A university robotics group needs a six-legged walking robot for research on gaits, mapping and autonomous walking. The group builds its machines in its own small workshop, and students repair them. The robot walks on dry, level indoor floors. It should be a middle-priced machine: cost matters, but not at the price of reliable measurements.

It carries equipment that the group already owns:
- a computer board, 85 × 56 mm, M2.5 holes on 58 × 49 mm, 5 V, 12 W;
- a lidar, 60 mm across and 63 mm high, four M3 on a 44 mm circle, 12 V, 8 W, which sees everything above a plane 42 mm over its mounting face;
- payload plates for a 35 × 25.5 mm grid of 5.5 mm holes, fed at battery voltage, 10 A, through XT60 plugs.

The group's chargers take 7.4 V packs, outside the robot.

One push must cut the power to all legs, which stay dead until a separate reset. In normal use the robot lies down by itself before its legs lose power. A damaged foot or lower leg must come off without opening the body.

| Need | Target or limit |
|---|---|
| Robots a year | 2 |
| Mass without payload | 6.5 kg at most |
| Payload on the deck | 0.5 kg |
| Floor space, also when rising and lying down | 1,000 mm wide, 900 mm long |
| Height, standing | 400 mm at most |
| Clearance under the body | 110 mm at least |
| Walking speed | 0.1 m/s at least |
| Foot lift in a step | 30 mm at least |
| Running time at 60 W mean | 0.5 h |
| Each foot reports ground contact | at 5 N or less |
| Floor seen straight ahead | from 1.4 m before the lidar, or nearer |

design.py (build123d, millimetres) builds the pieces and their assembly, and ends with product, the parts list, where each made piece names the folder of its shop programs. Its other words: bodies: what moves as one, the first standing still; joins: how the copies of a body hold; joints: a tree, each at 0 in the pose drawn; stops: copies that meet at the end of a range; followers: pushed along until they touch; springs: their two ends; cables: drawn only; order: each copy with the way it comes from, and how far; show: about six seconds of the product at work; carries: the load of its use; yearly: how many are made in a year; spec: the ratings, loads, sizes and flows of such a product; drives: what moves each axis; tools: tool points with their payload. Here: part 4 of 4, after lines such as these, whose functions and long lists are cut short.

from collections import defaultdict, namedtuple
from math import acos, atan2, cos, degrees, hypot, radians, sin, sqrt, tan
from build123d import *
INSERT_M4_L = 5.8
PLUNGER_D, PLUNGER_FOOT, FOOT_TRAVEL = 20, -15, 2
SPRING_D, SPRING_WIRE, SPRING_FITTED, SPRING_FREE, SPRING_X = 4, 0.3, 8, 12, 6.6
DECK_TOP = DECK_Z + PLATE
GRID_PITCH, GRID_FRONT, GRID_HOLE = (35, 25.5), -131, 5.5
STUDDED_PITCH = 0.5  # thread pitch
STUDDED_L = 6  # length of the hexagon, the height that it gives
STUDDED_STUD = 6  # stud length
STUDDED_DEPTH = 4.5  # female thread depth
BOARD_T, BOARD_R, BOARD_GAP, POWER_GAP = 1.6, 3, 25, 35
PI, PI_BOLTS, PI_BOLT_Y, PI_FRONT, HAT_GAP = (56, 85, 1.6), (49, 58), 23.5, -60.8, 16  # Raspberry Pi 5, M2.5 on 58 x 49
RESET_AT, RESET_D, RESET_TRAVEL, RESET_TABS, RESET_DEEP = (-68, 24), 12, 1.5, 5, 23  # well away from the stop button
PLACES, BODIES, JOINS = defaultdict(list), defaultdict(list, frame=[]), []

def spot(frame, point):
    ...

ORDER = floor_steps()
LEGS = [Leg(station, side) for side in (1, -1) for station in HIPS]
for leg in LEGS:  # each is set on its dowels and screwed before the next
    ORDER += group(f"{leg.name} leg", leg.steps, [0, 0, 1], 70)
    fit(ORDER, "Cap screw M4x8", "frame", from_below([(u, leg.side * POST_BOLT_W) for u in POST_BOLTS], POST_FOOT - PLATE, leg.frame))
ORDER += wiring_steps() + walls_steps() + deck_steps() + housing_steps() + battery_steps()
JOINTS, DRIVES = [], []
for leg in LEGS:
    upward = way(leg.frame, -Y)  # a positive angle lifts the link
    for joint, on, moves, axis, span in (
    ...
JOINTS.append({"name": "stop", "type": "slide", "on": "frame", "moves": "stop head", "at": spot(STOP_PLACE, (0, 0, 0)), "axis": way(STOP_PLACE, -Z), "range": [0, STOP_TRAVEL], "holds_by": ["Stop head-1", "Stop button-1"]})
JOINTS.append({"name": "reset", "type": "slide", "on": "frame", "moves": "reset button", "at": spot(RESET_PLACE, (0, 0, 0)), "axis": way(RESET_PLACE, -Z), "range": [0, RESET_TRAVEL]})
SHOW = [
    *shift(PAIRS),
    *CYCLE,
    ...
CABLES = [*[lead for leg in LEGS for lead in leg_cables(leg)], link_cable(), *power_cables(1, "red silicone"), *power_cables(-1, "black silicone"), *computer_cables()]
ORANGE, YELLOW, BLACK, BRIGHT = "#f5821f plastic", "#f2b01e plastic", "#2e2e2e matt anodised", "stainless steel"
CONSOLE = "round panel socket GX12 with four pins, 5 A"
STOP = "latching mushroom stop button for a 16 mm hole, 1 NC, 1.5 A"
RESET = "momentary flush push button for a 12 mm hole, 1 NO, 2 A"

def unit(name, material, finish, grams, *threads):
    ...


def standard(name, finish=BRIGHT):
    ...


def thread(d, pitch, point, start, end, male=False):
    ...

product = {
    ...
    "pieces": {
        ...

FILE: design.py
        "Link header": unit("board connector JST XH, 4 pins, 3 A", "pa6", "white plastic", 0.4),
        "Link lead plug": unit("crimp plug JST XH, 4 poles, 3 A", "pa6", "white plastic", 0.45),
        "Box header": unit("board connector, box header DIN 41651, 2 x 10 pins, 1 A", "pbt", "black plastic", 2.2),
        "XT30 header": unit("board connector XT30, 2 poles, 15 A", "pa6", YELLOW, 0.8),
        "XT30 lead plug": unit("cable plug XT30, 2 poles, 15 A", "pa6", YELLOW, 0.9),
        "XT90 header": unit("board connector XT90PW, 2 poles, 90 A peak", "pa6", YELLOW, 8),
        "XT90 lead plug": unit("cable plug XT90, 2 poles, 90 A peak", "pa6", YELLOW, 8),
        "Servo coupling socket": unit("keyed socket of a servo extension lead, 3 poles, 22 AWG, 4 A", "pa6", "black plastic", 0.7),
        "Servo coupling plug": unit("keyed servo plug, 3 poles, 4 A", "pa6", "black plastic", 0.4),
        "Foot coupling socket": unit("wire-to-wire socket JST RCY, 2 poles, 3 A", "pa6", "black plastic", 0.4),
        "Foot coupling plug": unit("wire-to-wire plug JST RCY, 2 poles, 3 A", "pa6", "black plastic", 0.25),
        "Console socket": unit(CONSOLE, "zinc alloy, nickel plated", "nickel", 5.2, thread(12, 1, (0, 0), 0, 9.5, True)),
        "Console insert": unit(CONSOLE, "phenolic", "black plastic", 1),
        "Console nut": unit(CONSOLE, "brass, nickel plated", "nickel", 1, thread(12, 1, (0, 0), 0, 2)),
        "Stop button": unit(STOP, "pa6", "black plastic", 10, thread(16, 1, (0, 0), -0.5, -9.5, True)),
        "Stop head": unit(STOP, "pa6", "red plastic", 6),
        "Stop nut": unit(STOP, "pa6", "grey plastic", 1.5, thread(16, 1, (0, 0), 0, 4)),
        "Reset body": unit(RESET, "stainless steel", "steel", 7, thread(RESET_D, 1, (0, 0), 0, -12, True)),
        "Reset button": unit(RESET, "stainless steel", "steel", 1),
        "Reset nut": unit(RESET, "brass, nickel plated", "nickel", 1.4, thread(RESET_D, 1, (0, 0), 0, 3)),
        "Main switch": standard("SWITCH rocker", "black plastic"),
        "Standoff M3x6": unit("male-female hexagon standoff M3 x 6 + 6, 5.5 across flats, brass", "brass", "brass", 1.41, thread(3, 0.5, (0, 0), -1.5 * STUDDED_PITCH, -STUDDED_STUD, True), thread(3, 0.5, (0, 0), STUDDED_L, STUDDED_L - STUDDED_DEPTH)),
        "Standoff M3x25": unit("aluminium hexagon spacer M3 x 25, tapped 6 deep at both ends", "aluminium", "aluminium", 1.55, thread(3, 0.5, (0, 0), 0, 6), thread(3, 0.5, (0, 0), BOARD_GAP, BOARD_GAP - 6)),
        "Standoff M3x35": unit("aluminium hexagon spacer M3 x 35, tapped 6 deep at both ends", "aluminium", "aluminium", 2.2, thread(3, 0.5, (0, 0), 0, 6), thread(3, 0.5, (0, 0), POWER_GAP, POWER_GAP - 6)),
        "Standoff M2.5x16": unit("male-female hexagon standoff M2.5 x 16 + 6, 5 across flats, brass", "brass", "brass", 2.9, thread(2.5, 0.45, (0, 0), 0, -6, True), thread(2.5, 0.45, (0, 0), HAT_GAP, HAT_GAP - 6)),
        "Spacer M3x3": unit("round spacer M3 x 3, bore 3.2, outside 6, nylon", "pa6", "natural white nylon", 0.07),
        "Dowel pin": standard("ISO2338 3x6"),
        "Cable tie": unit("nylon cable tie, 2.5 wide, cut short", "pa6", "black nylon", 0.25),
        "Coxa tie": unit("nylon cable tie, 2.5 wide, cut short", "pa6", "black nylon", 0.15),
        "Hip tie": unit("nylon cable tie, 2.5 wide, cut short", "pa6", "black nylon", 0.35),
        "Shin tie": unit("nylon cable tie, 2.5 wide, cut short", "pa6", ORANGE, 0.1),
        "Wide washer M4": unit("large or penny washer ISO7093 M4, 12 x 1, zinc steel", "mild steel", "zinc steel", 0.77),
        # The legs shake: each screw that has no lock nut is bought with a locking patch, which these names leave out
        "Cap screw M3x10": standard("ISO4762 M3x10"),
        "Cap screw M4x8": standard("ISO4762 M4x8"),
        "Cap screw M4x10": standard("ISO4762 M4x10"),
        "Cap screw M4x12": standard("ISO4762 M4x12"),
        "Button screw M3x8": standard("ISO7380 M3x8"),
        "Button screw M3x10": standard("ISO7380 M3x10"),
        "Button screw M4x8": standard("ISO7380 M4x8"),
        "Button screw M4x10": standard("ISO7380 M4x10"),
        "Button screw M4x14": standard("ISO7380 M4x14"),
        "Pan screw M2.5x6": standard("ISO7045 M2.5x6"),
        "Pan screw M3x5": standard("ISO7045 M3x5"),
        "Pan screw M3x6": standard("ISO7045 M3x6"),
        "Pan screw M3x10": standard("ISO7045 M3x10"),
        "Pan screw M3x16": standard("ISO7045 M3x16"),
        "Countersunk screw M3x10": standard("ISO10642 M3x10"),
        "Countersunk screw M4x14": standard("ISO10642 M4x14"),
        "Tapping screw 2.2x6.5": standard("TAPPING 2.2x6.5"),
        "Nut M3": standard("ISO4032 M3"),
        "Nut M4": standard("ISO4032 M4"),
        "Lock nut M3": standard("ISO10511 M3"),
        "Lock nut M4": standard("ISO10511 M4"),
        "Clinch nut M3": standard("CLINCH M3"),
        "Clinch nut M4": standard("CLINCH M4"),
        "Insert M2.5": standard("INSERT M2.5x4", "brass"),
        "Insert M3": standard("INSERT M3x5", "brass"),
        "Insert M4": unit("brass heat-set insert M4, 5.8 long, knurl 6.3, for a 5.6 hole", "brass", "brass", 0.7, thread(4, 0.7, (0, 0), 0, -INSERT_M4_L)),
    },
    "bodies": dict(BODIES),
    "joins": JOINS,
    "joints": JOINTS,
    "drives": DRIVES,
    "stops": [stop for leg in LEGS for stop in ({"joint": f"{leg.name} touch", "at": 0, "between": [leg.plunger.name, leg.cup.name]}, {"joint": f"{leg.name} touch", "at": FOOT_TRAVEL, "between": [leg.plunger.name, leg.ankle_screws[0].name]})],
    "followers": [{"joint": f"{leg.name} switch", "between": [leg.pin.name, leg.cup.name], "toward": 1} for leg in LEGS],
    "springs": [{"copy": spring.name, "from": [leg.foot, spot(spring.place, (0, 0, 0))], "to": [leg.tibia, spot(spring.place, (0, 0, SPRING_FITTED))]} for leg in LEGS for spring in leg.springs],
    "tools": [{"on": "Deck-1", "at": [0, GRID_FRONT + 2 * GRID_PITCH[1], DECK_TOP], "payload_kg": 0.5}],
    "carries": [{"on": ["Deck-1"], "newtons": 5}],
    # Battery rail, 7.4 V, 8 A mean and 87 A at the peak (servos 72, deck sockets 10, converters 5): the pack, by 10 AWG and XT90 to the power board's
    #   90 A fuse and main transistors. The rocker's pair turns them on, and a comparator turns them off under 6 V. The pack is charged outside, on a balance charger.
    # Servo rail, 7.4 V, 5 A mean and 72 A with all 18 stalled: by XT90 and 10 AWG to the leg controller, whose transistors conduct only while the microcontroller
    #   enables them, no current monitor has tripped, and the stop button's pair is closed and its relay holds. The reset button's pair draws that relay in.
    #   While the rail is off, a transistor shorts it. Each servo (4 A at stall, with driver and potentiometer inside, no holding brake) has its own pulse output,
    #   keyed header, shunt and monitor channel, which ends a stall within 5 s, and a resettable fuse against shorts. Lift and knee servos plug into extension leads.
    # Computer rail, 5 V 5 A: its own 7.5 A blade fuse, 18 AWG, step-down converter, USB-C lead. The computer feeds its fan, and display and inertial module at 3.3 V.
    # Lidar rail, 12 V 2 A: the same fuse, step-up converter, two-core lead; its data go to the network board by Ethernet.
    # Logic rail, 3.3 V 0.1 A: the leg controller's regulator. It reads the pack, the stop relay and the shunts, and feeds the box header; commands come by USB.
    # Foot rail, 7.4 V 20 mA: a 0.1 A resettable fuse on the leg controller, and a four-core lead that also carries the bus, to the foot board.
    #   Six foot switches, 1.6 mA each, go by their pairs to its filtered inputs.
    # Deck sockets, 7.4 V 10 A from either or both: they feed a payload, behind a 10 A blade fuse. The round socket is the computer's serial console.
    "cables": CABLES,
    "order": ORDER,
    "show": SHOW,
    "spec": {"grams": 5650, "volts": 7.4, "watts": 60, "run_hours": 0.5},
}
